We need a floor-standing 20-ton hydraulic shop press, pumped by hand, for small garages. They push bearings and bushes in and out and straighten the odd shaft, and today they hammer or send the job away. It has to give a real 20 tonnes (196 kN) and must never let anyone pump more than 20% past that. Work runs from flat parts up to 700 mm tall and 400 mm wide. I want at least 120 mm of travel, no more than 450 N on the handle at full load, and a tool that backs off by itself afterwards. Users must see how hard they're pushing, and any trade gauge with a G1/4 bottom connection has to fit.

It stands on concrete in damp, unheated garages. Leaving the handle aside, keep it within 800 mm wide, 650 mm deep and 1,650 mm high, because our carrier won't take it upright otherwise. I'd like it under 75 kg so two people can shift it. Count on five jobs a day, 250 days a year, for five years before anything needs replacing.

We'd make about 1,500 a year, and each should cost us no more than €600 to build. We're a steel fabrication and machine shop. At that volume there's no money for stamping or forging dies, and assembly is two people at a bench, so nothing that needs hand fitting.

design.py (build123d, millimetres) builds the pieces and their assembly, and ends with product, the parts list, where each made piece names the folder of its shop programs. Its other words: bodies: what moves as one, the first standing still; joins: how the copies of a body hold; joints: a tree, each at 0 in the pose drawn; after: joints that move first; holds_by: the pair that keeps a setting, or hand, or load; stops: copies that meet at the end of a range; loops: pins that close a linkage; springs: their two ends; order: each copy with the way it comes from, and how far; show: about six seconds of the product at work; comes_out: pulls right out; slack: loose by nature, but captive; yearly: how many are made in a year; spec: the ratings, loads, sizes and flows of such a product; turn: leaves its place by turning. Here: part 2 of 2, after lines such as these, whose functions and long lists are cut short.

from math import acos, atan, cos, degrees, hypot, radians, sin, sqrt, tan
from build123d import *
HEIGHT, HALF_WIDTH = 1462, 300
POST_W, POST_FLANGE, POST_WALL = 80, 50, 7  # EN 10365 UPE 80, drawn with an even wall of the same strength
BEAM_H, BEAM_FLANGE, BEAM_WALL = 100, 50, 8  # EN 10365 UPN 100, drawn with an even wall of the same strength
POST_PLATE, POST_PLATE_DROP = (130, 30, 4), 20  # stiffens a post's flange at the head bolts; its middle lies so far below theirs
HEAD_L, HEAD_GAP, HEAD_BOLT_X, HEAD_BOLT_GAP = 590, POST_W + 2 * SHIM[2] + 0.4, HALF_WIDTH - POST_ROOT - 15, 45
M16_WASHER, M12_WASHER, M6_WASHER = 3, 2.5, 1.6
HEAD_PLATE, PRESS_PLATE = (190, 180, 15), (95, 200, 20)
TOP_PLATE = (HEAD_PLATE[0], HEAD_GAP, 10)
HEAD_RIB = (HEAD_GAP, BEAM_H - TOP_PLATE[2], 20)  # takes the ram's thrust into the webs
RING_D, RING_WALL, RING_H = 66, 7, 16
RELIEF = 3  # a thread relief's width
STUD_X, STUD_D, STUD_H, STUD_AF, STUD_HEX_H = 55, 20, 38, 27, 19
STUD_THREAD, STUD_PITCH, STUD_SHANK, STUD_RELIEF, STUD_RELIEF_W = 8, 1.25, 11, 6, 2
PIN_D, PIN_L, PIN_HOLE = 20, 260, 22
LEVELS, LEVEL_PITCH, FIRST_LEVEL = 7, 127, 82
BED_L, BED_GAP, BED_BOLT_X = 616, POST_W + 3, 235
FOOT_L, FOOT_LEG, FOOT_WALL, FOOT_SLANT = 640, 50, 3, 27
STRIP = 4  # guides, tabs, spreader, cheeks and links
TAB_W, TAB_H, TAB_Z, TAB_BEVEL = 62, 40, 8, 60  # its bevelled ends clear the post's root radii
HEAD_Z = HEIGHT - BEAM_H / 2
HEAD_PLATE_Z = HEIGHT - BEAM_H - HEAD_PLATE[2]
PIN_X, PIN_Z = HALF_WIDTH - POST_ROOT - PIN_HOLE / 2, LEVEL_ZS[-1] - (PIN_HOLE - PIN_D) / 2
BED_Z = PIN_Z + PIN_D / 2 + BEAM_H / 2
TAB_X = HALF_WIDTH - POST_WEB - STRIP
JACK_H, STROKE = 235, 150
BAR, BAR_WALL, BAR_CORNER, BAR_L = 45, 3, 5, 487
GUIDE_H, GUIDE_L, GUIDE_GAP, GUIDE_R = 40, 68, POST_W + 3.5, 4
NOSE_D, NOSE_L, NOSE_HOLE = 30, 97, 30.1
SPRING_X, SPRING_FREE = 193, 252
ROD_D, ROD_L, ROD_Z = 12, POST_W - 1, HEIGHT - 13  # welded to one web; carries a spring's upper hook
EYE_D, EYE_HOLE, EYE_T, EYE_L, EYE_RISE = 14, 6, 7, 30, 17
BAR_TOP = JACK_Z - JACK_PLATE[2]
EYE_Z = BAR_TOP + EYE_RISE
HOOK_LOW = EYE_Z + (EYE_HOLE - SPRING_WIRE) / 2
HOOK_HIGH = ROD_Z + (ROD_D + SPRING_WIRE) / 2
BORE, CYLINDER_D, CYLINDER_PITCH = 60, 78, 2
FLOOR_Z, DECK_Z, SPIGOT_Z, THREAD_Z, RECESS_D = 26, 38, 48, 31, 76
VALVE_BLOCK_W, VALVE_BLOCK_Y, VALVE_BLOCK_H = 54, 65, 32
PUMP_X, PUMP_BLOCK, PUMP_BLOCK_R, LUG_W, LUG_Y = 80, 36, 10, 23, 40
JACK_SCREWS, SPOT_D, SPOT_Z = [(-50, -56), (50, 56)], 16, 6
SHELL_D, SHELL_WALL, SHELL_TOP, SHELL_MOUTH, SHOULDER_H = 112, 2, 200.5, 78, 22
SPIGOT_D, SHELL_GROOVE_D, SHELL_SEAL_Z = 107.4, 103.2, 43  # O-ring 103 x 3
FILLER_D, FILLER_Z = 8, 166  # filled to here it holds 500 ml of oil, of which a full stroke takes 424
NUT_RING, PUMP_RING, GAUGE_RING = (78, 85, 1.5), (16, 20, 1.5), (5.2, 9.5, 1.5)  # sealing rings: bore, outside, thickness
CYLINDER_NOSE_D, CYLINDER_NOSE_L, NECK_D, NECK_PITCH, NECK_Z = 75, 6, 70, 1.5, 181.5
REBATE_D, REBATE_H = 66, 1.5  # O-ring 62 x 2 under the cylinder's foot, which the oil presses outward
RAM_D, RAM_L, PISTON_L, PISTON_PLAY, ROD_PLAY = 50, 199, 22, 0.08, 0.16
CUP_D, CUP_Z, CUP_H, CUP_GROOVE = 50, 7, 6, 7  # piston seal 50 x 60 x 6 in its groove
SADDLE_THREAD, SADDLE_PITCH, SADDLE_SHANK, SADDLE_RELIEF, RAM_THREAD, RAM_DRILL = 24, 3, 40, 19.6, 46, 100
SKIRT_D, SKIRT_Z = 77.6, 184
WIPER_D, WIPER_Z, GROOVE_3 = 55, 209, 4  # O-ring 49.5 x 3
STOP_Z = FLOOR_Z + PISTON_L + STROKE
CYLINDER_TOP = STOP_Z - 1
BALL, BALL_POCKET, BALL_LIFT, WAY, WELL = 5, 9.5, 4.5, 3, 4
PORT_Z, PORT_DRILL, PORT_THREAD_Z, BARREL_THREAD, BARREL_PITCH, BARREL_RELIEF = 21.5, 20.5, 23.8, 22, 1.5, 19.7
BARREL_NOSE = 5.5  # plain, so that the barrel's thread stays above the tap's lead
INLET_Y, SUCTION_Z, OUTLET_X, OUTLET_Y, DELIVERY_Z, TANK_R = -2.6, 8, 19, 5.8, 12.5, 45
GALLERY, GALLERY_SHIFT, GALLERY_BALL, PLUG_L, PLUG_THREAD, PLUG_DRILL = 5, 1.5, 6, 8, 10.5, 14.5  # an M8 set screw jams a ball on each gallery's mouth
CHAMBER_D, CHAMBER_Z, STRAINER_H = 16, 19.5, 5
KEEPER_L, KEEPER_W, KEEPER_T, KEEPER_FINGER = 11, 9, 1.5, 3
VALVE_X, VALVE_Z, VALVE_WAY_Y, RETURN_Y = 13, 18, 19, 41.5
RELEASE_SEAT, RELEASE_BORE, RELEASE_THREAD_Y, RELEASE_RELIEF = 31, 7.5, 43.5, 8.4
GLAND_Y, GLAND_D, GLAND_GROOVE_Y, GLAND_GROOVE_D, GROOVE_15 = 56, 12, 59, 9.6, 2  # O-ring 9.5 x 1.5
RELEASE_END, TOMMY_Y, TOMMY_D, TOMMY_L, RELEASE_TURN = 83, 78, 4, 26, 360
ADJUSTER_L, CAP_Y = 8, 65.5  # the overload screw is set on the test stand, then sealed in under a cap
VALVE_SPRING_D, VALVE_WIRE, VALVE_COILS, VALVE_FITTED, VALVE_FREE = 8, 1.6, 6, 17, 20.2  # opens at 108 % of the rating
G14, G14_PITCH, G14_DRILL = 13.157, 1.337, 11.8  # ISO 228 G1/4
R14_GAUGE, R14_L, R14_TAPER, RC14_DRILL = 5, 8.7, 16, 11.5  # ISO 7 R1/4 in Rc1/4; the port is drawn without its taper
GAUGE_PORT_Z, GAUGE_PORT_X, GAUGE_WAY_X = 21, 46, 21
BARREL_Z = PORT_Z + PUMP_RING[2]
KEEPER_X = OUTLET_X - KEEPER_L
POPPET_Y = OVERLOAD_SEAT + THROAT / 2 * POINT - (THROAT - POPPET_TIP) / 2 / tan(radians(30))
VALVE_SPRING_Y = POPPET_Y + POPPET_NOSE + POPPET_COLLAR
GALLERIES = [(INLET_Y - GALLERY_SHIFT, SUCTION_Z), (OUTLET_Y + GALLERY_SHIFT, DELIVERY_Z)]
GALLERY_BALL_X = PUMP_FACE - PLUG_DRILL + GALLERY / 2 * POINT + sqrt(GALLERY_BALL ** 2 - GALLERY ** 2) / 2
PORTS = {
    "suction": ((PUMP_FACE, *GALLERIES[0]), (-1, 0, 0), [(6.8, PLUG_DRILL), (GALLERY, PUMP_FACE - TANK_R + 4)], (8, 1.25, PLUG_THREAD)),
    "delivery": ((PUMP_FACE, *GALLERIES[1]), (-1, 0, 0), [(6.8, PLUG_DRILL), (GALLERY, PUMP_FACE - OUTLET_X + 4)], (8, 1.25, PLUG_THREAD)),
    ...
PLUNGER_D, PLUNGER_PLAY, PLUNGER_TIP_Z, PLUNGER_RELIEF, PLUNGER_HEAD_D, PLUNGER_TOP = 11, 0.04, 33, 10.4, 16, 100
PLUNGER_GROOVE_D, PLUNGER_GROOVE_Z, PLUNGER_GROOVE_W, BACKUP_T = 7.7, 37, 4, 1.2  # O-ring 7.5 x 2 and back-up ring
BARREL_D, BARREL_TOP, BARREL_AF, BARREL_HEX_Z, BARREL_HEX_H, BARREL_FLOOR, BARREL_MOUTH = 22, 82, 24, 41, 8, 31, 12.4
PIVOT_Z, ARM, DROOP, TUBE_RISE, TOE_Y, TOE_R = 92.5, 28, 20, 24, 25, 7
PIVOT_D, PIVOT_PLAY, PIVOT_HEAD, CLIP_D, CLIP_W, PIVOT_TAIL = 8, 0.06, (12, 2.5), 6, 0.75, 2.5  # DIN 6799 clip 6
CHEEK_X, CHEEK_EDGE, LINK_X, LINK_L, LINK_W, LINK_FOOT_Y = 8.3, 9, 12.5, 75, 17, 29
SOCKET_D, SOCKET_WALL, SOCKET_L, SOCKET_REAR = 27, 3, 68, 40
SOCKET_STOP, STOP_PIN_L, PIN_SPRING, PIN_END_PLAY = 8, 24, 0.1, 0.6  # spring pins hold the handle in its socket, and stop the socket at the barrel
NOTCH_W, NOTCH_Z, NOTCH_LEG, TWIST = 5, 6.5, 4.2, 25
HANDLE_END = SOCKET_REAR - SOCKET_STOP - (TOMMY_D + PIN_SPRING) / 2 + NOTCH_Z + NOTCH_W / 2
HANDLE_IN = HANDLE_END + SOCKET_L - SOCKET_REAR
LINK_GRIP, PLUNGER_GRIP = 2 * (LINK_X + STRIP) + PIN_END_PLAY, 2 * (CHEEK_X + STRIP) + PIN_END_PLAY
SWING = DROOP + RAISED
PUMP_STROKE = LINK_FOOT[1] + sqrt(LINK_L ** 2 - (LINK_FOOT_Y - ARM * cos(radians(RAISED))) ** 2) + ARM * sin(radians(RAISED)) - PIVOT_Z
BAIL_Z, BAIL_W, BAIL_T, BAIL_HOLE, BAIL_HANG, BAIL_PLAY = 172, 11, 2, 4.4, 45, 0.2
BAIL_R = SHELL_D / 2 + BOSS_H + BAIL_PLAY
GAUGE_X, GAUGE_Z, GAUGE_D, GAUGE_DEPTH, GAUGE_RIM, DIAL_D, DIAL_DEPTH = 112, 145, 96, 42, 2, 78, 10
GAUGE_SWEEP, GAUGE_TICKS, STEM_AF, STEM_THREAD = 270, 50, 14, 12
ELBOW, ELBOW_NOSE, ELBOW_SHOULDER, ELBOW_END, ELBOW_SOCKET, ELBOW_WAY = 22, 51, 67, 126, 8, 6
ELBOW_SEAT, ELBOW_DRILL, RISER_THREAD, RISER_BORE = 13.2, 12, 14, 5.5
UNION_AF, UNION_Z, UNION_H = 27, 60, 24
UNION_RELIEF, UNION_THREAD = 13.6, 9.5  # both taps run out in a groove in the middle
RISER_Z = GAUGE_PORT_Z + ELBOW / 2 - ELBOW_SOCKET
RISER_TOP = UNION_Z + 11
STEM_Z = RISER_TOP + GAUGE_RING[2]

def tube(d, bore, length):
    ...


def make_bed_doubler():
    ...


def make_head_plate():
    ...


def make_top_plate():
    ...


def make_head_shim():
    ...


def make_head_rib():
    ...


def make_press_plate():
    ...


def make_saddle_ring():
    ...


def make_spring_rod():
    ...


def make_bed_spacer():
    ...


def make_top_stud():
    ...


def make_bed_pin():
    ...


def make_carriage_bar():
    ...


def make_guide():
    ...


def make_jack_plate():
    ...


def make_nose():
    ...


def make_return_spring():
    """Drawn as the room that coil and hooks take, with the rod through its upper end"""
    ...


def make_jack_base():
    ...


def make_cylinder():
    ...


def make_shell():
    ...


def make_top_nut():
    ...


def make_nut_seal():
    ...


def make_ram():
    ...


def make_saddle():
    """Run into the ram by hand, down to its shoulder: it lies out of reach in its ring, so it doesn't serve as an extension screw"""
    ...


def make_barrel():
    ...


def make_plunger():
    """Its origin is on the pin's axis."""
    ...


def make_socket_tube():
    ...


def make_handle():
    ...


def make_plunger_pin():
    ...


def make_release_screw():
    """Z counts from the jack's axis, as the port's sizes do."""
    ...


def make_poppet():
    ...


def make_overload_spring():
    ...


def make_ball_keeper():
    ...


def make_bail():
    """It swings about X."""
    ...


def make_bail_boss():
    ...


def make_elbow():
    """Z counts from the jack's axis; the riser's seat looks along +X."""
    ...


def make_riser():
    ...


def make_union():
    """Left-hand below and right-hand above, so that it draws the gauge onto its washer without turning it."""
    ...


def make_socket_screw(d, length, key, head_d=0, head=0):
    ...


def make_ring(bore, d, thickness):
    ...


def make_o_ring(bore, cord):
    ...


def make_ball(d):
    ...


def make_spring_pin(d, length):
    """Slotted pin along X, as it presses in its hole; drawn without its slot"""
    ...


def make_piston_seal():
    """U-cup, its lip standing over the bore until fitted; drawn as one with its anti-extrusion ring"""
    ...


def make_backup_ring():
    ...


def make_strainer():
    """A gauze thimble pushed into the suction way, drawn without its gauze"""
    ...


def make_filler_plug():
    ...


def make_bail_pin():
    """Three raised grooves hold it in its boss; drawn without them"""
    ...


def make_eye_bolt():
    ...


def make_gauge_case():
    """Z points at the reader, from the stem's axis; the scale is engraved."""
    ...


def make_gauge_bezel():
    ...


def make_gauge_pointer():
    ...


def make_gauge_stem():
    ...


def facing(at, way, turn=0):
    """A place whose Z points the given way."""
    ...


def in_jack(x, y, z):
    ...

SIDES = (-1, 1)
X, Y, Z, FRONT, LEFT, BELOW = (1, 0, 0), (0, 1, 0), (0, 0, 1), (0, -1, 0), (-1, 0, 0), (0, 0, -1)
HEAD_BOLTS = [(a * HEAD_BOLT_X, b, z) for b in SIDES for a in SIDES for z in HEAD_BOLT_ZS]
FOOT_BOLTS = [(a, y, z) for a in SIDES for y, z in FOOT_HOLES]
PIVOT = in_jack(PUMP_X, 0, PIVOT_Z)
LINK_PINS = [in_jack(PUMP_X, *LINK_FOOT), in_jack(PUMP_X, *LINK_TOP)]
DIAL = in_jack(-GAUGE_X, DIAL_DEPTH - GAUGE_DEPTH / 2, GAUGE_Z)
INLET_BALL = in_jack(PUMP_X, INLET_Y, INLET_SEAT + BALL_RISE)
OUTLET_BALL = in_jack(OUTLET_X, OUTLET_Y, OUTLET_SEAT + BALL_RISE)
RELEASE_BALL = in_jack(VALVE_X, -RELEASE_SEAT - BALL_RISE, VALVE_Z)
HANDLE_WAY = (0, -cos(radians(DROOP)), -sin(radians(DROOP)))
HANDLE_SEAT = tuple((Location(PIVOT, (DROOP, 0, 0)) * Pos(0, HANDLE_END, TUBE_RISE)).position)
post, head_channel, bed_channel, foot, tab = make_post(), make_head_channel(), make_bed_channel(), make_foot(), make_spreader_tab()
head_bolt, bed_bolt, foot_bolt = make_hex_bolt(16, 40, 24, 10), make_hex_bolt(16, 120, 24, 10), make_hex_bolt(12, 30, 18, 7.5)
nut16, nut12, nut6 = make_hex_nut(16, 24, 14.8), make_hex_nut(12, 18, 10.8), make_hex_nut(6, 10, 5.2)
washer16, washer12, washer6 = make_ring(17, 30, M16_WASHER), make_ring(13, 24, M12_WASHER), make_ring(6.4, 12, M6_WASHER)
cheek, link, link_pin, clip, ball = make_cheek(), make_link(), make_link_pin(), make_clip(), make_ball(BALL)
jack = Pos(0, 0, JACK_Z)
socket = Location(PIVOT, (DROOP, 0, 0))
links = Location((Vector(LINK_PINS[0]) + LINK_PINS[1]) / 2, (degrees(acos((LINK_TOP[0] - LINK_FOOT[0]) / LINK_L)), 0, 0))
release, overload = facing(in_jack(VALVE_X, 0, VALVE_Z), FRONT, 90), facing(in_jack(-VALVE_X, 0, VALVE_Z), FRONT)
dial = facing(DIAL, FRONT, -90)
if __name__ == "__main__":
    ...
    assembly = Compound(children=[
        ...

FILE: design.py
        *[facing((s * TAB_X, 0, TAB_Z + TAB_H / 2), (s, 0, 0), -90) * tab for s in SIDES],  # Spreader tab
        *[facing((s * (HALF_WIDTH + FOOT_WALL), y, z), (s, 0, 0)) * foot_bolt for s, y, z in FOOT_BOLTS],  # Foot bolt
        *[facing((s * TAB_X, y, z), (-s, 0, 0)) * washer12 for s, y, z in FOOT_BOLTS],  # Foot washer

        *[facing((s * (TAB_X - M12_WASHER), y, z), (-s, 0, 0), 30) * nut12 for s, y, z in FOOT_BOLTS],  # Foot nut
        *[Location((0, s * HEAD_GAP / 2, HEAD_Z), (0, 0, 90 - s * 90)) * Rot(0, 90, 0) * head_channel for s in SIDES],  # Head channel
        Pos(0, 0, HEAD_PLATE_Z) * make_head_plate(),  # Head plate-1
        Pos(0, 0, HEIGHT - TOP_PLATE[2]) * make_top_plate(),  # Top plate-1
        Plane.YZ.location * Pos(0, HEAD_Z - TOP_PLATE[2] / 2, -HEAD_RIB[2] / 2) * make_head_rib(),  # Head rib-1
        Pos(0, 0, HEAD_PLATE_Z - RING_H) * make_saddle_ring(),  # Saddle ring-1
        *[facing((s * SPRING_X, -HEAD_GAP / 2, ROD_Z), Y) * make_spring_rod() for s in SIDES],  # Spring rod
        Pos(STUD_X, 0, HEIGHT) * make_top_stud(),  # Top stud-1
        *[facing((a * HEAD_BOLT_X, b * POST_W / 2, HEAD_Z), (0, b, 0)) * make_head_shim() for b in SIDES for a in SIDES],  # Head shim
        *[facing((x, s * (HEAD_GAP / 2 + BEAM_WALL), z), (0, s, 0)) * head_bolt for x, s, z in HEAD_BOLTS],  # Head bolt
        *[facing((x, s * (POST_W / 2 - POST_WALL - POST_PLATE[2]), z), (0, -s, 0)) * washer16 for x, s, z in HEAD_BOLTS],  # Head washer
        *[facing((x, s * (POST_W / 2 - POST_WALL - POST_PLATE[2] - M16_WASHER), z), (0, -s, 0)) * nut16 for x, s, z in HEAD_BOLTS],  # Head nut
        *[facing((s * PIN_X, 0, PIN_Z), Y) * make_bed_pin() for s in SIDES],  # Bed pin
        *[Location((0, s * BED_GAP / 2, BED_Z), (0, 0, 90 - s * 90)) * Rot(0, 90, 0) * bed_channel for s in SIDES],  # Bed channel
        *[facing((0, s * BED_GAP / 2, BED_Z), (0, -s, 0), 90) * make_bed_doubler() for s in SIDES],  # Bed doubler
        *[facing((s * BED_BOLT_X, -BED_GAP / 2, BED_Z), Y) * make_bed_spacer() for s in SIDES],  # Bed spacer
        *[facing((s * BED_BOLT_X, -BED_GAP / 2 - BEAM_WALL, BED_Z), FRONT) * bed_bolt for s in SIDES],  # Bed bolt
        *[facing((s * BED_BOLT_X, BED_GAP / 2 + BEAM_WALL, BED_Z), Y) * washer16 for s in SIDES],  # Bed washer
        *[facing((s * BED_BOLT_X, BED_GAP / 2 + BEAM_WALL + M16_WASHER, BED_Z), Y) * nut16 for s in SIDES],  # Bed nut
        *[Pos(s * (PRESS_PLATE[0] / 2 + 0.3), 0, BED_Z + BEAM_H / 2) * make_press_plate() for s in SIDES],  # Press plate
        Pos(0, 0, BAR_TOP - BAR / 2) * make_carriage_bar(),  # Carriage bar-1
        *[Location((s * BAR_L / 2, 0, BAR_TOP - GUIDE_H / 2), (0, 0, -s * 90)) * make_guide() for s in SIDES],  # Guide
        Pos(0, 0, BAR_TOP) * make_jack_plate(),  # Jack plate-1
        Pos(0, 0, BAR_TOP) * make_nose(),  # Nose-1
        *[Pos(s * SPRING_X, 0, EYE_Z) * make_eye_bolt() for s in SIDES],  # Eye bolt
        *[facing((s * SPRING_X, 0, BAR_TOP - BAR_WALL), BELOW) * washer6 for s in SIDES],  # Eye washer
        *[facing((s * SPRING_X, 0, BAR_TOP - BAR_WALL - M6_WASHER), BELOW) * nut6 for s in SIDES],  # Eye nut

        *[Location((s * SPRING_X, 0, HOOK_LOW), (0, 0, 90 - s * 90)) * make_return_spring() for s in SIDES],  # Return spring
        jack * make_jack_base(),  # Jack base-1
        *[jack * Pos(x, y, SPOT_Z) * make_socket_screw(6, 12, 5, 10, 6) for x, y in JACK_SCREWS],  # Jack screw
        *[jack * Pos(GALLERY_BALL_X, y, z) * make_ball(GALLERY_BALL) for y, z in GALLERIES],  # Gallery ball
        *[facing(in_jack(GALLERY_BALL_X + GALLERY_BALL / 2 + PLUG_L, y, z), X) * make_socket_screw(8, PLUG_L, 4) for y, z in GALLERIES],  # Gallery plug
        jack * Pos(TANK_R, INLET_Y, SPIGOT_Z) * make_strainer(),  # Strainer-1
        Pos(INLET_BALL) * ball,  # Inlet ball-1
        Pos(OUTLET_BALL) * ball,  # Outlet ball-1
        Pos(RELEASE_BALL) * ball,  # Release ball-1
        jack * Pos(KEEPER_X, OUTLET_Y, FLOOR_Z) * make_ball_keeper(),  # Ball keeper-1
        jack * Pos(KEEPER_X, OUTLET_Y, FLOOR_Z + KEEPER_T) * make_socket_screw(4, 8, 2.5, 7.6, 2.2),  # Keeper screw-1
        release * make_release_screw(),  # Release screw-1
        release * Pos(0, 0, GLAND_GROOVE_Y + GROOVE_15 / 2) * make_o_ring(9.5, 1.5),  # Release seal-1
        release * Pos(0, 0, TOMMY_Y) * make_spring_pin(TOMMY_D, TOMMY_L),  # Tommy pin-1
        overload * Pos(0, 0, POPPET_Y) * make_poppet(),  # Poppet-1
        overload * Pos(0, 0, VALVE_SPRING_Y) * make_overload_spring(),  # Overload spring-1

        overload * Pos(0, 0, VALVE_SPRING_Y + VALVE_FITTED + ADJUSTER_L) * make_socket_screw(10, ADJUSTER_L, 5),  # Overload screw-1
        overload * Pos(0, 0, CAP_Y) * make_socket_screw(10, PLUG_L, 5),  # Overload cap-1
        jack * Pos(0, 0, FLOOR_Z + REBATE_H / 2) * make_o_ring(62, 2),  # Cylinder seal-1
        jack * Pos(0, 0, FLOOR_Z) * make_cylinder(),  # Cylinder-1
        jack * Pos(0, 0, FLOOR_Z) * make_ram(),  # Ram-1
        jack * Pos(0, 0, FLOOR_Z + CUP_Z + (CUP_GROOVE - CUP_H) / 2) * make_piston_seal(),  # Piston seal-1
        jack * Pos(0, 0, FLOOR_Z + RAM_L) * make_saddle(),  # Saddle-1
        jack * Pos(0, 0, SHELL_SEAL_Z) * make_o_ring(103, 3),  # Shell seal-1
        jack * Pos(0, 0, DECK_Z) * make_shell(),  # Shell-1
        facing(in_jack(0, SHELL_D / 2, FILLER_Z), Y) * make_filler_plug(),  # Filler plug-1
        *[facing(in_jack(s * SHELL_D / 2, 0, BAIL_Z), (s, 0, 0)) * make_bail_boss() for s in SIDES],  # Bail boss
        *[facing(in_jack(s * (BAIL_R + BAIL_T + BAIL_PLAY), 0, BAIL_Z), (s, 0, 0)) * make_bail_pin() for s in SIDES],  # Bail pin
        Location(in_jack(0, 0, BAIL_Z), (-BAIL_HANG, 0, 0)) * make_bail(),  # Bail-1
        jack * Pos(0, 0, SHELL_TOP) * make_nut_seal(),  # Nut seal-1
        jack * Pos(0, 0, SKIRT_Z) * make_top_nut(),  # Top nut-1
        jack * Pos(0, 0, WIPER_Z) * make_o_ring(49.5, 3),  # Ram seal-1
        jack * Pos(PUMP_X, 0, PORT_Z) * make_ring(*PUMP_RING),  # Barrel seal-1
        jack * Pos(PUMP_X, 0, BARREL_Z) * make_barrel(),  # Barrel-1
        Pos(PIVOT) * make_plunger(),  # Plunger-1
        jack * Pos(PUMP_X, 0, PLUNGER_GROOVE_Z + 1.5) * make_o_ring(7.5, 2),  # Plunger seal-1
        jack * Pos(PUMP_X, 0, PLUNGER_GROOVE_Z + PLUNGER_GROOVE_W - BACKUP_T) * make_backup_ring(),  # Backup ring-1
        socket * facing((0, SOCKET_REAR, TUBE_RISE), FRONT, 90) * make_socket_tube(),  # Socket tube-1
        *[socket * Plane.YZ.offset(x).location * cheek for x in (-CHEEK_X - STRIP, CHEEK_X)],  # Cheek
        socket * Pos(0, TOE_Y, -ARM) * make_spring_pin(PIVOT_D, STOP_PIN_L),  # Stop pin-1
        socket * Pos(0, SOCKET_REAR - SOCKET_STOP, TUBE_RISE) * make_spring_pin(TOMMY_D, TOMMY_L),  # Socket pin-1
        socket * facing((0, HANDLE_END, TUBE_RISE), FRONT, 90 - TWIST) * make_handle(),  # Handle-1
        *[links * Plane.YZ.offset(x).location * link for x in (-LINK_X - STRIP, LINK_X)],  # Link
        *[Pos(at) * facing((LINK_X + STRIP, 0, 0), X) * link_pin for at in LINK_PINS],  # Link pin
        Pos(PIVOT) * facing((CHEEK_X + STRIP, 0, 0), X) * make_plunger_pin(),  # Plunger pin-1
        *[Pos(at) * facing((LINK_X + STRIP - LINK_GRIP, 0, 0), LEFT, -90) * clip for at in LINK_PINS],  # Clip
        Pos(PIVOT) * facing((CHEEK_X + STRIP - PLUNGER_GRIP, 0, 0), LEFT, 90) * clip,  # Clip-3
        facing(in_jack(0, 0, GAUGE_PORT_Z), LEFT) * make_elbow(),  # Elbow-1
        jack * Pos(-GAUGE_X, 0, RISER_Z) * make_riser(),  # Riser-1
        jack * Pos(-GAUGE_X, 0, UNION_Z) * make_union(),  # Union-1
        jack * Pos(-GAUGE_X, 0, RISER_TOP) * make_ring(*GAUGE_RING),  # Gauge seal-1
        jack * Pos(-GAUGE_X, 0, STEM_Z) * make_gauge_stem(),  # Gauge stem-1
        facing(in_jack(-GAUGE_X, 0, GAUGE_Z), FRONT, -90) * make_gauge_case(),  # Gauge case-1
        dial * make_gauge_bezel(),  # Gauge bezel-1
        dial * Pos(0, 0, DIAL_DEPTH - 3) * tube(GAUGE_D - 2 * GAUGE_RIM, 0, 2),  # Gauge window-1
        dial * Rot(0, 0, 90 + GAUGE_SWEEP / 2) * make_gauge_pointer(),  # Gauge pointer-1
    ])


def thread(male, d, pitch, start, end):
    """A thread between two points, or two heights on Z."""
    start, end = ([0, 0, p] if isinstance(p, (int, float)) else list(p) for p in (start, end))
    return {"male": male, "d": d, "pitch": pitch, "from": start, "to": end}


def copies(name, count):
    return [f"{name}-{k + 1}" for k in range(count)]


def put(names, way=None, travel=0, **words):
    step = {"put": [names] if isinstance(names, str) else names, **words}
    return {**step, "from": way, "travel": travel} if way else step


# 42CrMo4 is bought quenched and tempered.
S235, S355, C45, CRMO, FREE = "mild steel S235", "structural steel S355", "steel C45", "alloy steel 42CrMo4", "free-cutting steel 11SMnPb30"
BLACK, JACK_PAINT, ZINC, BRIGHT = "#1d1d20 paint", "#262421 paint", "zinc steel", "steel"
GAUGE = "pressure gauge 3 1/2 inch, 0-1000 bar, G1/4 bottom entry"

MADE = {
    (S355, BLACK): ["Post", "Post plate", "Head channel", "Head plate", "Top plate", "Head rib", "Bed channel", "Bed doubler", "Bed spacer", "Jack plate"],
    (S235, BLACK): ["Foot", "Spreader", "Spreader tab", "Saddle ring", "Spring rod", "Carriage bar", "Guide"],
    ("wear steel 450 HB", BLACK): ["Press plate"],
    (CRMO, BLACK): ["Nose"],
    (CRMO, ZINC): ["Bed pin"],
    ("spring steel", "#2a2522 paint"): ["Return spring"],
    ("spring steel", BRIGHT): ["Overload spring"],
    ("ductile iron", JACK_PAINT): ["Jack base"],
    ("steel DC01", JACK_PAINT): ["Shell", "Bail"],
    ("steel DC01", BRIGHT): ["Ball keeper"],
    ("galvanised steel DX51D", ZINC): ["Head shim"],
    (S355, JACK_PAINT): ["Socket tube", "Cheek", "Link", "Bail boss", "Elbow"],
    (CRMO, JACK_PAINT): ["Handle"],
    (C45, JACK_PAINT): ["Top nut", "Barrel"],
    (C45, BRIGHT): ["Ram", "Saddle"],
    (CRMO, BRIGHT): ["Cylinder"],
    ("acetal (POM)", "black plastic"): ["Nut seal"],
    (CRMO, "blackened steel"): ["Plunger", "Link pin", "Plunger pin", "Release screw", "Poppet"],
    (S355, ZINC): ["Riser"],
    (C45, ZINC): ["Union"],
    (FREE, ZINC): ["Top stud"],
}
STANDARD = {  # bolts 8.8, nuts 8
    "Head bolt": "ISO4017 M16x40", "Head washer": "ISO7089 M16", "Head nut": "ISO4032 M16",
    "Bed bolt": "ISO4017 M16x120", "Bed washer": "ISO7089 M16", "Bed nut": "ISO4032 M16",
    "Foot bolt": "ISO4017 M12x30", "Foot washer": "ISO7089 M12", "Foot nut": "ISO4032 M12",
    "Eye washer": "ISO7089 M6", "Eye nut": "ISO4032 M6", "Jack screw": "ISO4762 M6x12",
    "Keeper screw": "ISO7380 M4x8", "Gallery plug": f"ISO4026 M8x{PLUG_L}",  # set with thread lock, as is the overload screw
    "Inlet ball": f"BALL {BALL}", "Outlet ball": f"BALL {BALL}", "Release ball": f"BALL {BALL}", "Gallery ball": f"BALL {GALLERY_BALL}", "Clip": "DIN6799 6",
    "Shell seal": "ORING 103x3", "Ram seal": "ORING 49.5x3", "Release seal": "ORING 9.5x1.5",  # NBR 70
    "Cylinder seal": "ORING 62x2", "Plunger seal": "ORING 7.5x2",  # NBR 90
}
pieces = {name: {"folder": name.lower().replace(" ", "_"), "material": material, "finish": finish}
          for (material, finish), names in MADE.items() for name in names}
pieces |= {name: {"bought": part} for name, part in STANDARD.items()}
pieces |= {
    "Barrel seal": {"bought": "copper sealing ring DIN 7603 A {}x{}x{}".format(*PUMP_RING), "material": "copper", "finish": "copper"},
    "Gauge seal": {"bought": "copper gauge washer EN 837 for G1/4", "material": "copper", "finish": "copper"},
    "Piston seal": {"bought": "polyurethane piston U-cup 50x60x6 with anti-extrusion ring", "material": "TPU", "finish": "#2060c0 plastic"},
    "Backup ring": {"bought": "split PTFE back-up ring 7.7x11x1.2", "material": "PTFE", "finish": "white plastic", "flexible": True},
    "Filler plug": {"bought": "NBR filler plug for an 8 mm hole", "material": "rubber NBR", "finish": "black rubber"},
    **{name: {"bought": part, "material": "steel", "finish": "blackened steel", "threads": [thread(True, 10, 1, 0, -length)]}
       for name, part, length in (("Overload screw", f"set screw DIN 913 M10x1x{ADJUSTER_L}", ADJUSTER_L), ("Overload cap", "taper plug DIN 906 M10x1", PLUG_L))},
    "Strainer": {"bought": "barbed push-in nylon gauze strainer for a 4 mm hole", "material": "PA6", "finish": "white plastic"},
    **{name: {"bought": f"spring pin ISO 8752 {d}x{length}", "material": "spring steel", "finish": "blackened steel"}
       for name, d, length in (("Tommy pin", TOMMY_D, TOMMY_L), ("Socket pin", TOMMY_D, TOMMY_L), ("Stop pin", PIVOT_D, STOP_PIN_L))},
    "Bail pin": {"bought": "round-head grooved pin ISO 8746 4x6", "material": "steel", "finish": "blackened steel"},
    "Eye bolt": {"bought": "eye bolt DIN 444 LB M6x30", "material": "steel", "finish": ZINC, "threads": [thread(True, 6, 1, -10, -EYE_L)]},
    "Gauge case": {"bought": GAUGE, "material": "steel", "finish": "black paint", "grams": 300},
    "Gauge bezel": {"bought": GAUGE, "material": "aluminium", "finish": "aluminium", "grams": 15},
    "Gauge window": {"bought": GAUGE, "material": "acrylic", "finish": "clear", "grams": 15},
    "Gauge pointer": {"bought": GAUGE, "material": "aluminium", "finish": "white paint", "grams": 1},
    "Gauge stem": {"bought": GAUGE, "material": "brass", "finish": "brass", "grams": 40, "threads": [thread(True, G14, G14_PITCH, 0, STEM_THREAD + 1)]},
}
THREADS = {
    "Carriage bar": [thread(False, 6, 1, (x, 0, BAR / 2 - BAR_WALL), (x, 0, BAR / 2)) for x in (-SPRING_X, SPRING_X)],
    "Top stud": [thread(True, STUD_THREAD, STUD_PITCH, -STUD_RELIEF_W, -STUD_SHANK)],
    "Top plate": [thread(False, STUD_THREAD, STUD_PITCH, (STUD_X, 0, 0), (STUD_X, 0, TOP_PLATE[2]))],
    "Jack base": [thread(False, CYLINDER_D, CYLINDER_PITCH, THREAD_Z, SPIGOT_Z),
                  thread(False, BARREL_THREAD, BARREL_PITCH, (PUMP_X, 0, PORT_THREAD_Z), (PUMP_X, 0, DECK_Z)),
                  *[thread(False, d, pitch, *(Vector(mouth) + Vector(along) * k for k in (VALVE_BLOCK_Y - GLAND_Y if port == "release" else 1, depth)))
                    for port, (mouth, along, _, (d, pitch, depth)) in PORTS.items()]],
    "Cylinder": [thread(True, CYLINDER_D, CYLINDER_PITCH, CYLINDER_NOSE_L, 26), thread(True, NECK_D, NECK_PITCH, SKIRT_Z - FLOOR_Z, CYLINDER_TOP - FLOOR_Z)],
    "Top nut": [thread(False, NECK_D, NECK_PITCH, 0, STOP_Z - SKIRT_Z)],
    "Ram": [thread(False, SADDLE_THREAD, SADDLE_PITCH, RAM_L - RAM_THREAD, RAM_L)],
    "Saddle": [thread(True, SADDLE_THREAD, SADDLE_PITCH, -2 * RELIEF, -SADDLE_SHANK)],
    "Barrel": [thread(True, BARREL_THREAD, BARREL_PITCH, BARREL_NOSE, BARREL_HEX_Z - BARREL_Z - RELIEF)],
    "Release screw": [thread(True, 10, 1, RELEASE_THREAD_Y + 1.5, GLAND_Y - 1)],
    # The elbow's nose is an R1/4 taper; the riser's top and the union's lower half are left-hand
    "Elbow": [thread(True, G14, G14_PITCH, ELBOW_NOSE, ELBOW_NOSE + R14_L)],
    "Riser": [thread(True, G14, G14_PITCH, RISER_TOP - RISER_Z - RISER_THREAD, RISER_TOP - RISER_Z)],
    "Union": [thread(False, G14, G14_PITCH, 0, UNION_THREAD), thread(False, G14, G14_PITCH, UNION_H - UNION_THREAD, UNION_H)],
}
for name, threads in THREADS.items():
    pieces[name]["threads"] = threads

GAUGE_PARTS = ["Gauge stem-1", "Gauge case-1", "Gauge bezel-1", "Gauge window-1"]
BED_DROP = BED_Z - BEAM_H / 2 - FOOT_LEG
NOSE_GAP = BAR_TOP - NOSE_L - (BED_Z + BEAM_H / 2 + PRESS_PLATE[2])
RATING, RATED_BAR, GAUGE_BAR = 196000, 693, 1000
RATED_READING = GAUGE_SWEEP * RATED_BAR / GAUGE_BAR
UNDER_RAM, IN_PUMP = in_jack(OUTLET_X, 0, FLOOR_Z + 2), in_jack(PUMP_X, 0, BARREL_FLOOR)
IN_TANK, IN_STRAINER = in_jack(0, -TANK_R, SPIGOT_Z + 10), in_jack(TANK_R, INLET_Y, SPIGOT_Z + STRAINER_H)
PINS_OUT = {"left pin": PIN_L, "right pin": PIN_L}

product = {
    "name": "20-ton hydraulic shop press",
    "yearly": 1500,
    "pieces": pieces,

    "bodies": {
        # The ram isn't fast to the frame: the springs keep its saddle in the ring under the head
        "frame": ["Post-1", "Ram-1", "Saddle-1", "Piston seal-1"],
        "carriage": ["Carriage bar-1", *copies("Guide", 2), "Jack plate-1", "Nose-1", *copies("Eye bolt", 2), *copies("Eye washer", 2), *copies("Eye nut", 2),
                     "Jack base-1", *copies("Jack screw", 2), *copies("Gallery ball", 2), *copies("Gallery plug", 2), "Strainer-1", "Ball keeper-1", "Keeper screw-1",
                     "Overload screw-1", "Overload cap-1", "Overload spring-1",
                     "Cylinder seal-1", "Cylinder-1", "Shell seal-1", "Shell-1", "Filler plug-1", *copies("Bail boss", 2), *copies("Bail pin", 2),
                     "Nut seal-1", "Top nut-1", "Ram seal-1", "Barrel seal-1", "Barrel-1", "Elbow-1", "Riser-1", "Union-1", "Gauge seal-1", *GAUGE_PARTS],
        "plunger": ["Plunger-1", "Plunger seal-1", "Backup ring-1"],
        "socket": ["Socket tube-1", *copies("Cheek", 2), "Plunger pin-1", "Clip-3", "Stop pin-1", "Socket pin-1"],
        "handle": ["Handle-1"],
        "links": [*copies("Link", 2), *copies("Link pin", 2), *copies("Clip", 2)],
        "release": ["Release screw-1", "Release seal-1", "Tommy pin-1"],
        "release ball": ["Release ball-1"], "inlet ball": ["Inlet ball-1"], "outlet ball": ["Outlet ball-1"], "poppet": ["Poppet-1"],
        "pointer": ["Gauge pointer-1"],
        "bail": ["Bail-1"],
        "bed": [c for name in ("Bed channel", "Bed doubler", "Bed spacer", "Bed bolt", "Bed washer", "Bed nut", "Press plate") for c in copies(name, 2)],
        "left pin": ["Bed pin-1"], "right pin": ["Bed pin-2"],
    },
    "joins": [
        # MIG welds
        *[[tab, "Spreader-1", "weld"] for tab in copies("Spreader tab", 2)],
        *[[f"Post plate-{k}", f"Post-{(k + 1) // 2}", "weld"] for k in (1, 2, 3, 4)],
        *[[part, side, "weld"] for part in ("Head plate-1", "Top plate-1", "Head rib-1") for side in copies("Head channel", 2)],
        *[[rod, "Head channel-1", "weld"] for rod in copies("Spring rod", 2)],
        *[[f"Bed doubler-{k}", f"Bed channel-{k}", "weld"] for k in (1, 2)],
        ["Saddle ring-1", "Head plate-1", "weld"], ["Riser-1", "Elbow-1", "weld"],
        *[[part, "Carriage bar-1", "weld"] for part in (*copies("Guide", 2), "Jack plate-1", "Nose-1")],
        *[[cheek, "Socket tube-1", "weld"] for cheek in copies("Cheek", 2)],
        *[[boss, "Shell-1", "weld"] for boss in copies("Bail boss", 2)],
        *[[f"Bail pin-{k}", f"Bail boss-{k}", "press"] for k in (1, 2)],
        ["Tommy pin-1", "Release screw-1", "press"], ["Socket pin-1", "Socket tube-1", "press"],
        *[["Stop pin-1", cheek, "press"] for cheek in copies("Cheek", 2)],
        ["Strainer-1", "Jack base-1", "press"],
        # Taper threads, screwed tight with anaerobic sealant
        ["Elbow-1", "Jack base-1", "glue"], ["Overload cap-1", "Jack base-1", "glue"],
        ["Filler plug-1", "Shell-1", "snap"],
        *[[plate, side, "rests"] for plate in copies("Press plate", 2) for side in copies("Bed channel", 2)],
    ],

    "joints": [
        # For the whole stroke the bed stands a level lower, with its pins put back in there
        {"name": "press", "type": "slide", "on": "frame", "moves": "carriage", "at": in_jack(0, 0, FLOOR_Z), "axis": BELOW, "range": [0, STROKE],
         "after": {**PINS_OUT, "bed": LEVEL_PITCH}},
        {"name": "plunger", "type": "slide", "on": "carriage", "moves": "plunger", "at": PIVOT, "axis": Z, "range": [0, PUMP_STROKE]},
        {"name": "pump", "type": "hinge", "on": "plunger", "moves": "socket", "at": PIVOT, "axis": LEFT, "range": [0, SWING], "holds_by": "hand"},
        {"name": "handle", "type": "turn-slide", "on": "socket", "moves": "handle", "at": HANDLE_SEAT, "axis": HANDLE_WAY,
         "range": {"turn": [0, TWIST], "slide": [0, HANDLE_IN + 5]}, "after": {"handle.turn": TWIST}, "comes_out": True,
         "holds_by": ["Handle-1", "Socket pin-1"]},
        {"name": "links", "type": "hinge", "on": "carriage", "moves": "links", "at": LINK_PINS[0], "axis": X, "range": [-2, 2]},
        {"name": "release", "type": "screw", "on": "carriage", "moves": "release", "at": RELEASE_BALL, "axis": FRONT, "pitch": 1, "range": [0, 12 * 360], "comes_out": True},
        # The ball is free, and follows the screw as far as that is opened; its range is the usual one turn
        {"name": "release ball", "type": "slide", "on": "carriage", "moves": "release ball", "at": RELEASE_BALL, "axis": FRONT, "range": [0, 1],
         "after": {"release": RELEASE_TURN}, "holds_by": "load"},
        {"name": "inlet valve", "type": "slide", "on": "carriage", "moves": "inlet ball", "at": INLET_BALL, "axis": Z, "range": [0, BALL_LIFT], "holds_by": "load"},
        {"name": "outlet valve", "type": "slide", "on": "carriage", "moves": "outlet ball", "at": OUTLET_BALL, "axis": Z, "range": [0, BALL_LIFT], "holds_by": "load"},
        # The poppet's range is its working lift; it has no stop but its spring
        {"name": "overload valve", "type": "slide", "on": "carriage", "moves": "poppet", "at": in_jack(-VALVE_X, -POPPET_Y, VALVE_Z), "axis": FRONT,
         "range": [0, 0.6], "holds_by": "load"},
        {"name": "gauge", "type": "hinge", "on": "carriage", "moves": "pointer", "at": DIAL, "axis": Y, "range": [0, GAUGE_SWEEP], "holds_by": "load"},
        {"name": "bail", "type": "hinge", "on": "carriage", "moves": "bail", "at": in_jack(0, 0, BAIL_Z), "axis": X, "slack": True},
        *[{"name": f"{side} pin", "type": "slide", "on": "frame", "moves": f"{side} pin", "at": (s * PIN_X, 0, PIN_Z), "axis": FRONT, "range": [0, PIN_L],
           "comes_out": True} for side, s in zip(("left", "right"), SIDES)],
        {"name": "bed", "type": "slide", "on": "frame", "moves": "bed", "at": (0, 0, BED_Z), "axis": BELOW, "range": [0, BED_DROP],
         "after": PINS_OUT, "holds_by": ["Bed channel-1", "Bed pin-1"]},
    ],
    "loops": [{"between": ["socket", "links"], "at": LINK_PINS[1], "axis": X}],
    "stops": [
        {"joint": "press", "at": 0, "between": ["Ram-1", "Jack base-1"]},
        {"joint": "press", "at": STROKE, "between": ["Ram-1", "Top nut-1"]},
        {"joint": "bed", "at": BED_DROP, "between": ["Bed channel-1", "Foot-1"]},
        {"joint": "pump", "at": 0, "between": ["Plunger-1", "Barrel-1"]},
        {"joint": "pump", "at": SWING, "between": ["Stop pin-1", "Barrel-1"]},
        {"joint": "handle.slide", "at": 0, "between": ["Handle-1", "Socket pin-1"]},
        {"joint": "release", "at": 0, "between": ["Release screw-1", "Release ball-1"]},
        {"joint": "inlet valve", "at": 0, "between": ["Inlet ball-1", "Jack base-1"]},
        {"joint": "inlet valve", "at": BALL_LIFT, "between": ["Inlet ball-1", "Barrel-1"]},
        {"joint": "outlet valve", "at": 0, "between": ["Outlet ball-1", "Jack base-1"]},
        {"joint": "outlet valve", "at": BALL_LIFT, "between": ["Outlet ball-1", "Ball keeper-1"]},
        {"joint": "overload valve", "at": 0, "between": ["Poppet-1", "Jack base-1"]},
    ],
    "springs": [
        *[{"copy": f"Return spring-{k}", "from": ["carriage", (s * SPRING_X, 0, HOOK_LOW)], "to": ["frame", (s * SPRING_X, 0, HOOK_HIGH)]} for k, s in zip((1, 2), SIDES)],
        {"copy": "Overload spring-1", "from": ["poppet", in_jack(-VALVE_X, -VALVE_SPRING_Y, VALVE_Z)],
         "to": ["carriage", in_jack(-VALVE_X, -VALVE_SPRING_Y - VALVE_FITTED, VALVE_Z)]},
    ],
    "order": [
        {"group": "spreader", "steps": [put("Spreader-1"), put("Spreader tab-1", LEFT, 20), put("Spreader tab-2", X, 20)]},
        {"group": "left post", "steps": [put("Post-1"), put(["Post plate-1", "Post plate-2"], X, 60)]},
        {"group": "right post", "steps": [put("Post-2"), put(["Post plate-3", "Post plate-4"], LEFT, 60)]},
        {"group": "head", "steps": [
            put("Head channel-1"), put(["Head rib-1", *copies("Spring rod", 2)], Y, 30), put("Head channel-2", Y, 30),
            put("Top plate-1", Z, 30), put("Head plate-1", BELOW, 30), put("Saddle ring-1", BELOW, 30)]},
        {"group": "carriage", "steps": [
            put("Carriage bar-1"), put("Guide-1", LEFT, 30), put("Guide-2", X, 30), put("Nose-1", BELOW, 60), put("Jack plate-1", Z, 30)]},
        {"group": "socket", "steps": [put("Socket tube-1"), put(copies("Cheek", 2), BELOW, 30), put(["Stop pin-1", "Socket pin-1"], X, 30)]},
        {"group": "gauge pipe", "steps": [put("Elbow-1"), put("Riser-1", Z, 15)]},
        {"group": "shell", "steps": [
            put("Shell-1"), put("Bail boss-1", LEFT, 10), put("Bail boss-2", X, 10), put("Bail-1", Y, 80), put("Bail pin-1", LEFT, 12), put("Bail pin-2", X, 12)]},
        {"group": "release screw", "steps": [put("Release screw-1"), put("Tommy pin-1", X, 30), put("Release seal-1", Y, 30)]},
        # The O-ring is stuck into its rebate with grease, so that the cylinder's foot can't land on it.
        {"group": "cylinder", "steps": [put("Cylinder-1"), put("Cylinder seal-1", BELOW, 10)]},
        {"group": "ram", "steps": [put("Ram-1"), put("Piston seal-1", BELOW, 20)]},
        {"group": "top nut", "steps": [put("Top nut-1"), put("Ram seal-1", Z, 20), put("Nut seal-1", BELOW, 25)]},
        {"group": "plunger", "steps": [put("Plunger-1"), put("Backup ring-1", BELOW, 15), put("Plunger seal-1", BELOW, 15)]},
        {"group": "jack", "steps": [
            put("Jack base-1"), put(copies("Gallery ball", 2), X, 20), put(copies("Gallery plug", 2), X, 15),
            put(["Inlet ball-1", "Outlet ball-1", "Strainer-1"], Z, 40),
            put("Ball keeper-1", Z, 30), put("Keeper screw-1", Z, 35),
            put(["Release ball-1", "Poppet-1"], FRONT, 50), put("@release screw", FRONT, 35), put("Overload spring-1", FRONT, 40), put("Overload screw-1", FRONT, 25),
            put("Overload cap-1", FRONT, 15), put("@cylinder", Z, 30), put("@ram", Z, 180), put("Shell seal-1", Z, 200), put("@shell", Z, 200),
            put("@top nut", Z, 50), put("Saddle-1", Z, 50),
            put("Barrel seal-1", Z, 25), put("Barrel-1", Z, 25), put("@plunger", Z, 55), put("@socket", Z, 30),
            put("Plunger pin-1", X, 35), put("Clip-3", FRONT, 15), put(copies("Link", 2), Y, 30), put(copies("Link pin", 2), X, 45), put(copies("Clip", 2), Y, 15),
            put("Filler plug-1", Y, 12), put("@gauge pipe", LEFT, 20), put("Union-1", Z, 20), put("Gauge seal-1", Z, 20),
            put([*GAUGE_PARTS, "Gauge pointer-1"], path=[[0, 0, 16], [-80, 0, 0]])]},
        {"group": "front beam", "steps": [put("Bed channel-1"), put("Bed doubler-1", Y, 20)]},
        {"group": "rear beam", "steps": [put("Bed channel-2"), put("Bed doubler-2", FRONT, 20)]},
        {"group": "bed", "steps": [
            put("@front beam"), put(copies("Bed bolt", 2), FRONT, 130), put(copies("Bed spacer", 2), Y, 120), put("@rear beam", Y, 40),
            put(copies("Bed washer", 2), Y, 30), put(copies("Bed nut", 2), Y, 30)]},
        put("@spreader"), put("@left post", LEFT, 60), put("@right post", X, 60), put("Foot-1", LEFT, 20), put("Foot-2", X, 20),
        *[put([f"Foot {part}-{k}" for k in pair], (sign * s, 0, 0), 50)
          for pair, s in zip(((1, 2), (3, 4)), SIDES) for part, sign in (("bolt", 1), ("washer", -1), ("nut", -1))],
        put(copies("Bed pin", 2), FRONT, PIN_L), put("@bed", Z, 630),
        put("@carriage", Z, 460), put(copies("Eye bolt", 2), Z, 30), put(copies("Eye washer", 2), BELOW, 50), put(copies("Eye nut", 2), BELOW, 50),
        put("@jack", Z, 30), *[put(f"Jack screw-{k}", path=[[0, 0, 18], [0, s * 60, 0]]) for k, s in zip((1, 2), SIDES)],
        put("@head", Z, 130), put(copies("Head shim", 4), Z, 100),
        *[step for first, s in zip((1, 5), SIDES) for step in (
            put([f"Head bolt-{first + k}" for k in range(4)], (0, s, 0), 45),
            *[put([f"Head {part}-{first + k}", f"Head {part}-{first + k + 1}"], path=[[0, -s * lift, 0], [-side * 50, 0, 0]])
              for part, lift in (("washer", 21), ("nut", 18)) for k, side in zip((0, 2), SIDES)])],
        # Each spring is let down between the head channels, hooked on its rod and stretched to its eye
        put(copies("Return spring", 2), Z, 340), put("Top stud-1", Z, 20),
        put(copies("Press plate", 2), Z, 20), put("Handle-1", HANDLE_WAY, 80, turn={"at": HANDLE_SEAT, "axis": HANDLE_WAY, "angle": TWIST}),
    ],
    "spec": {
        "size": [2 * (HALF_WIDTH + FOOT_LEG), None, HEIGHT + STUD_H],
        "mates": [["Union-1", "G1/4"]],
        "loads": [{"on": "Press plate-1", "newtons": RATING / 2, "way": BELOW}, {"on": "Press plate-2", "newtons": RATING / 2, "way": BELOW},
                  {"on": "Head plate-1", "newtons": RATING, "way": Z, "at": (0, 0, HEAD_PLATE_Z)},
                  {"in": "Cylinder-1", "bar": RATED_BAR}, {"in": "Barrel-1", "bar": RATED_BAR}, {"joint": "pump", "newtons": 365}],
        "work": [{"drive": "pump", "by": "arm", "out": "plunger", "travel": PUMP_STROKE, "newtons": RATING * (PLUNGER_D / BORE) ** 2}],
        "flows": [
            {"of": "hydraulic oil", "bar": RATED_BAR, "in": UNDER_RAM, "out": IN_TANK, "bore": 1,
             "open": {"release": RELEASE_TURN, "release ball": 1}, "shut": {"release": 0}},
            {"of": "hydraulic oil", "bar": 1, "in": IN_STRAINER, "out": IN_PUMP, "open": {"inlet valve": BALL_LIFT}, "shut": {"inlet valve": 0}, "bore": 1},
            {"of": "hydraulic oil", "bar": RATED_BAR, "in": IN_PUMP, "out": UNDER_RAM, "open": {"outlet valve": BALL_LIFT}, "shut": {"outlet valve": 0}, "bore": 1},
        ],
    },
    "show": [
        *[step for depth, reading in ((NOSE_GAP / 3, 0), (NOSE_GAP * 2 / 3, 0), (NOSE_GAP - 0.7, 0), (NOSE_GAP, RATED_READING)) for step in (
            {"move": {"pump": SWING, "inlet valve": BALL_LIFT, "outlet valve": 0}, "seconds": 0.55},
            {"move": {"pump": 0, "inlet valve": 0, "outlet valve": BALL_LIFT, "press": depth, "gauge": reading}, "seconds": 0.55})],
        {"move": {"release": RELEASE_TURN, "release ball": 1, "outlet valve": 0, "gauge": 0}, "seconds": 0.7},
        {"move": {"press": 0}, "seconds": 1.1},
    ],
}
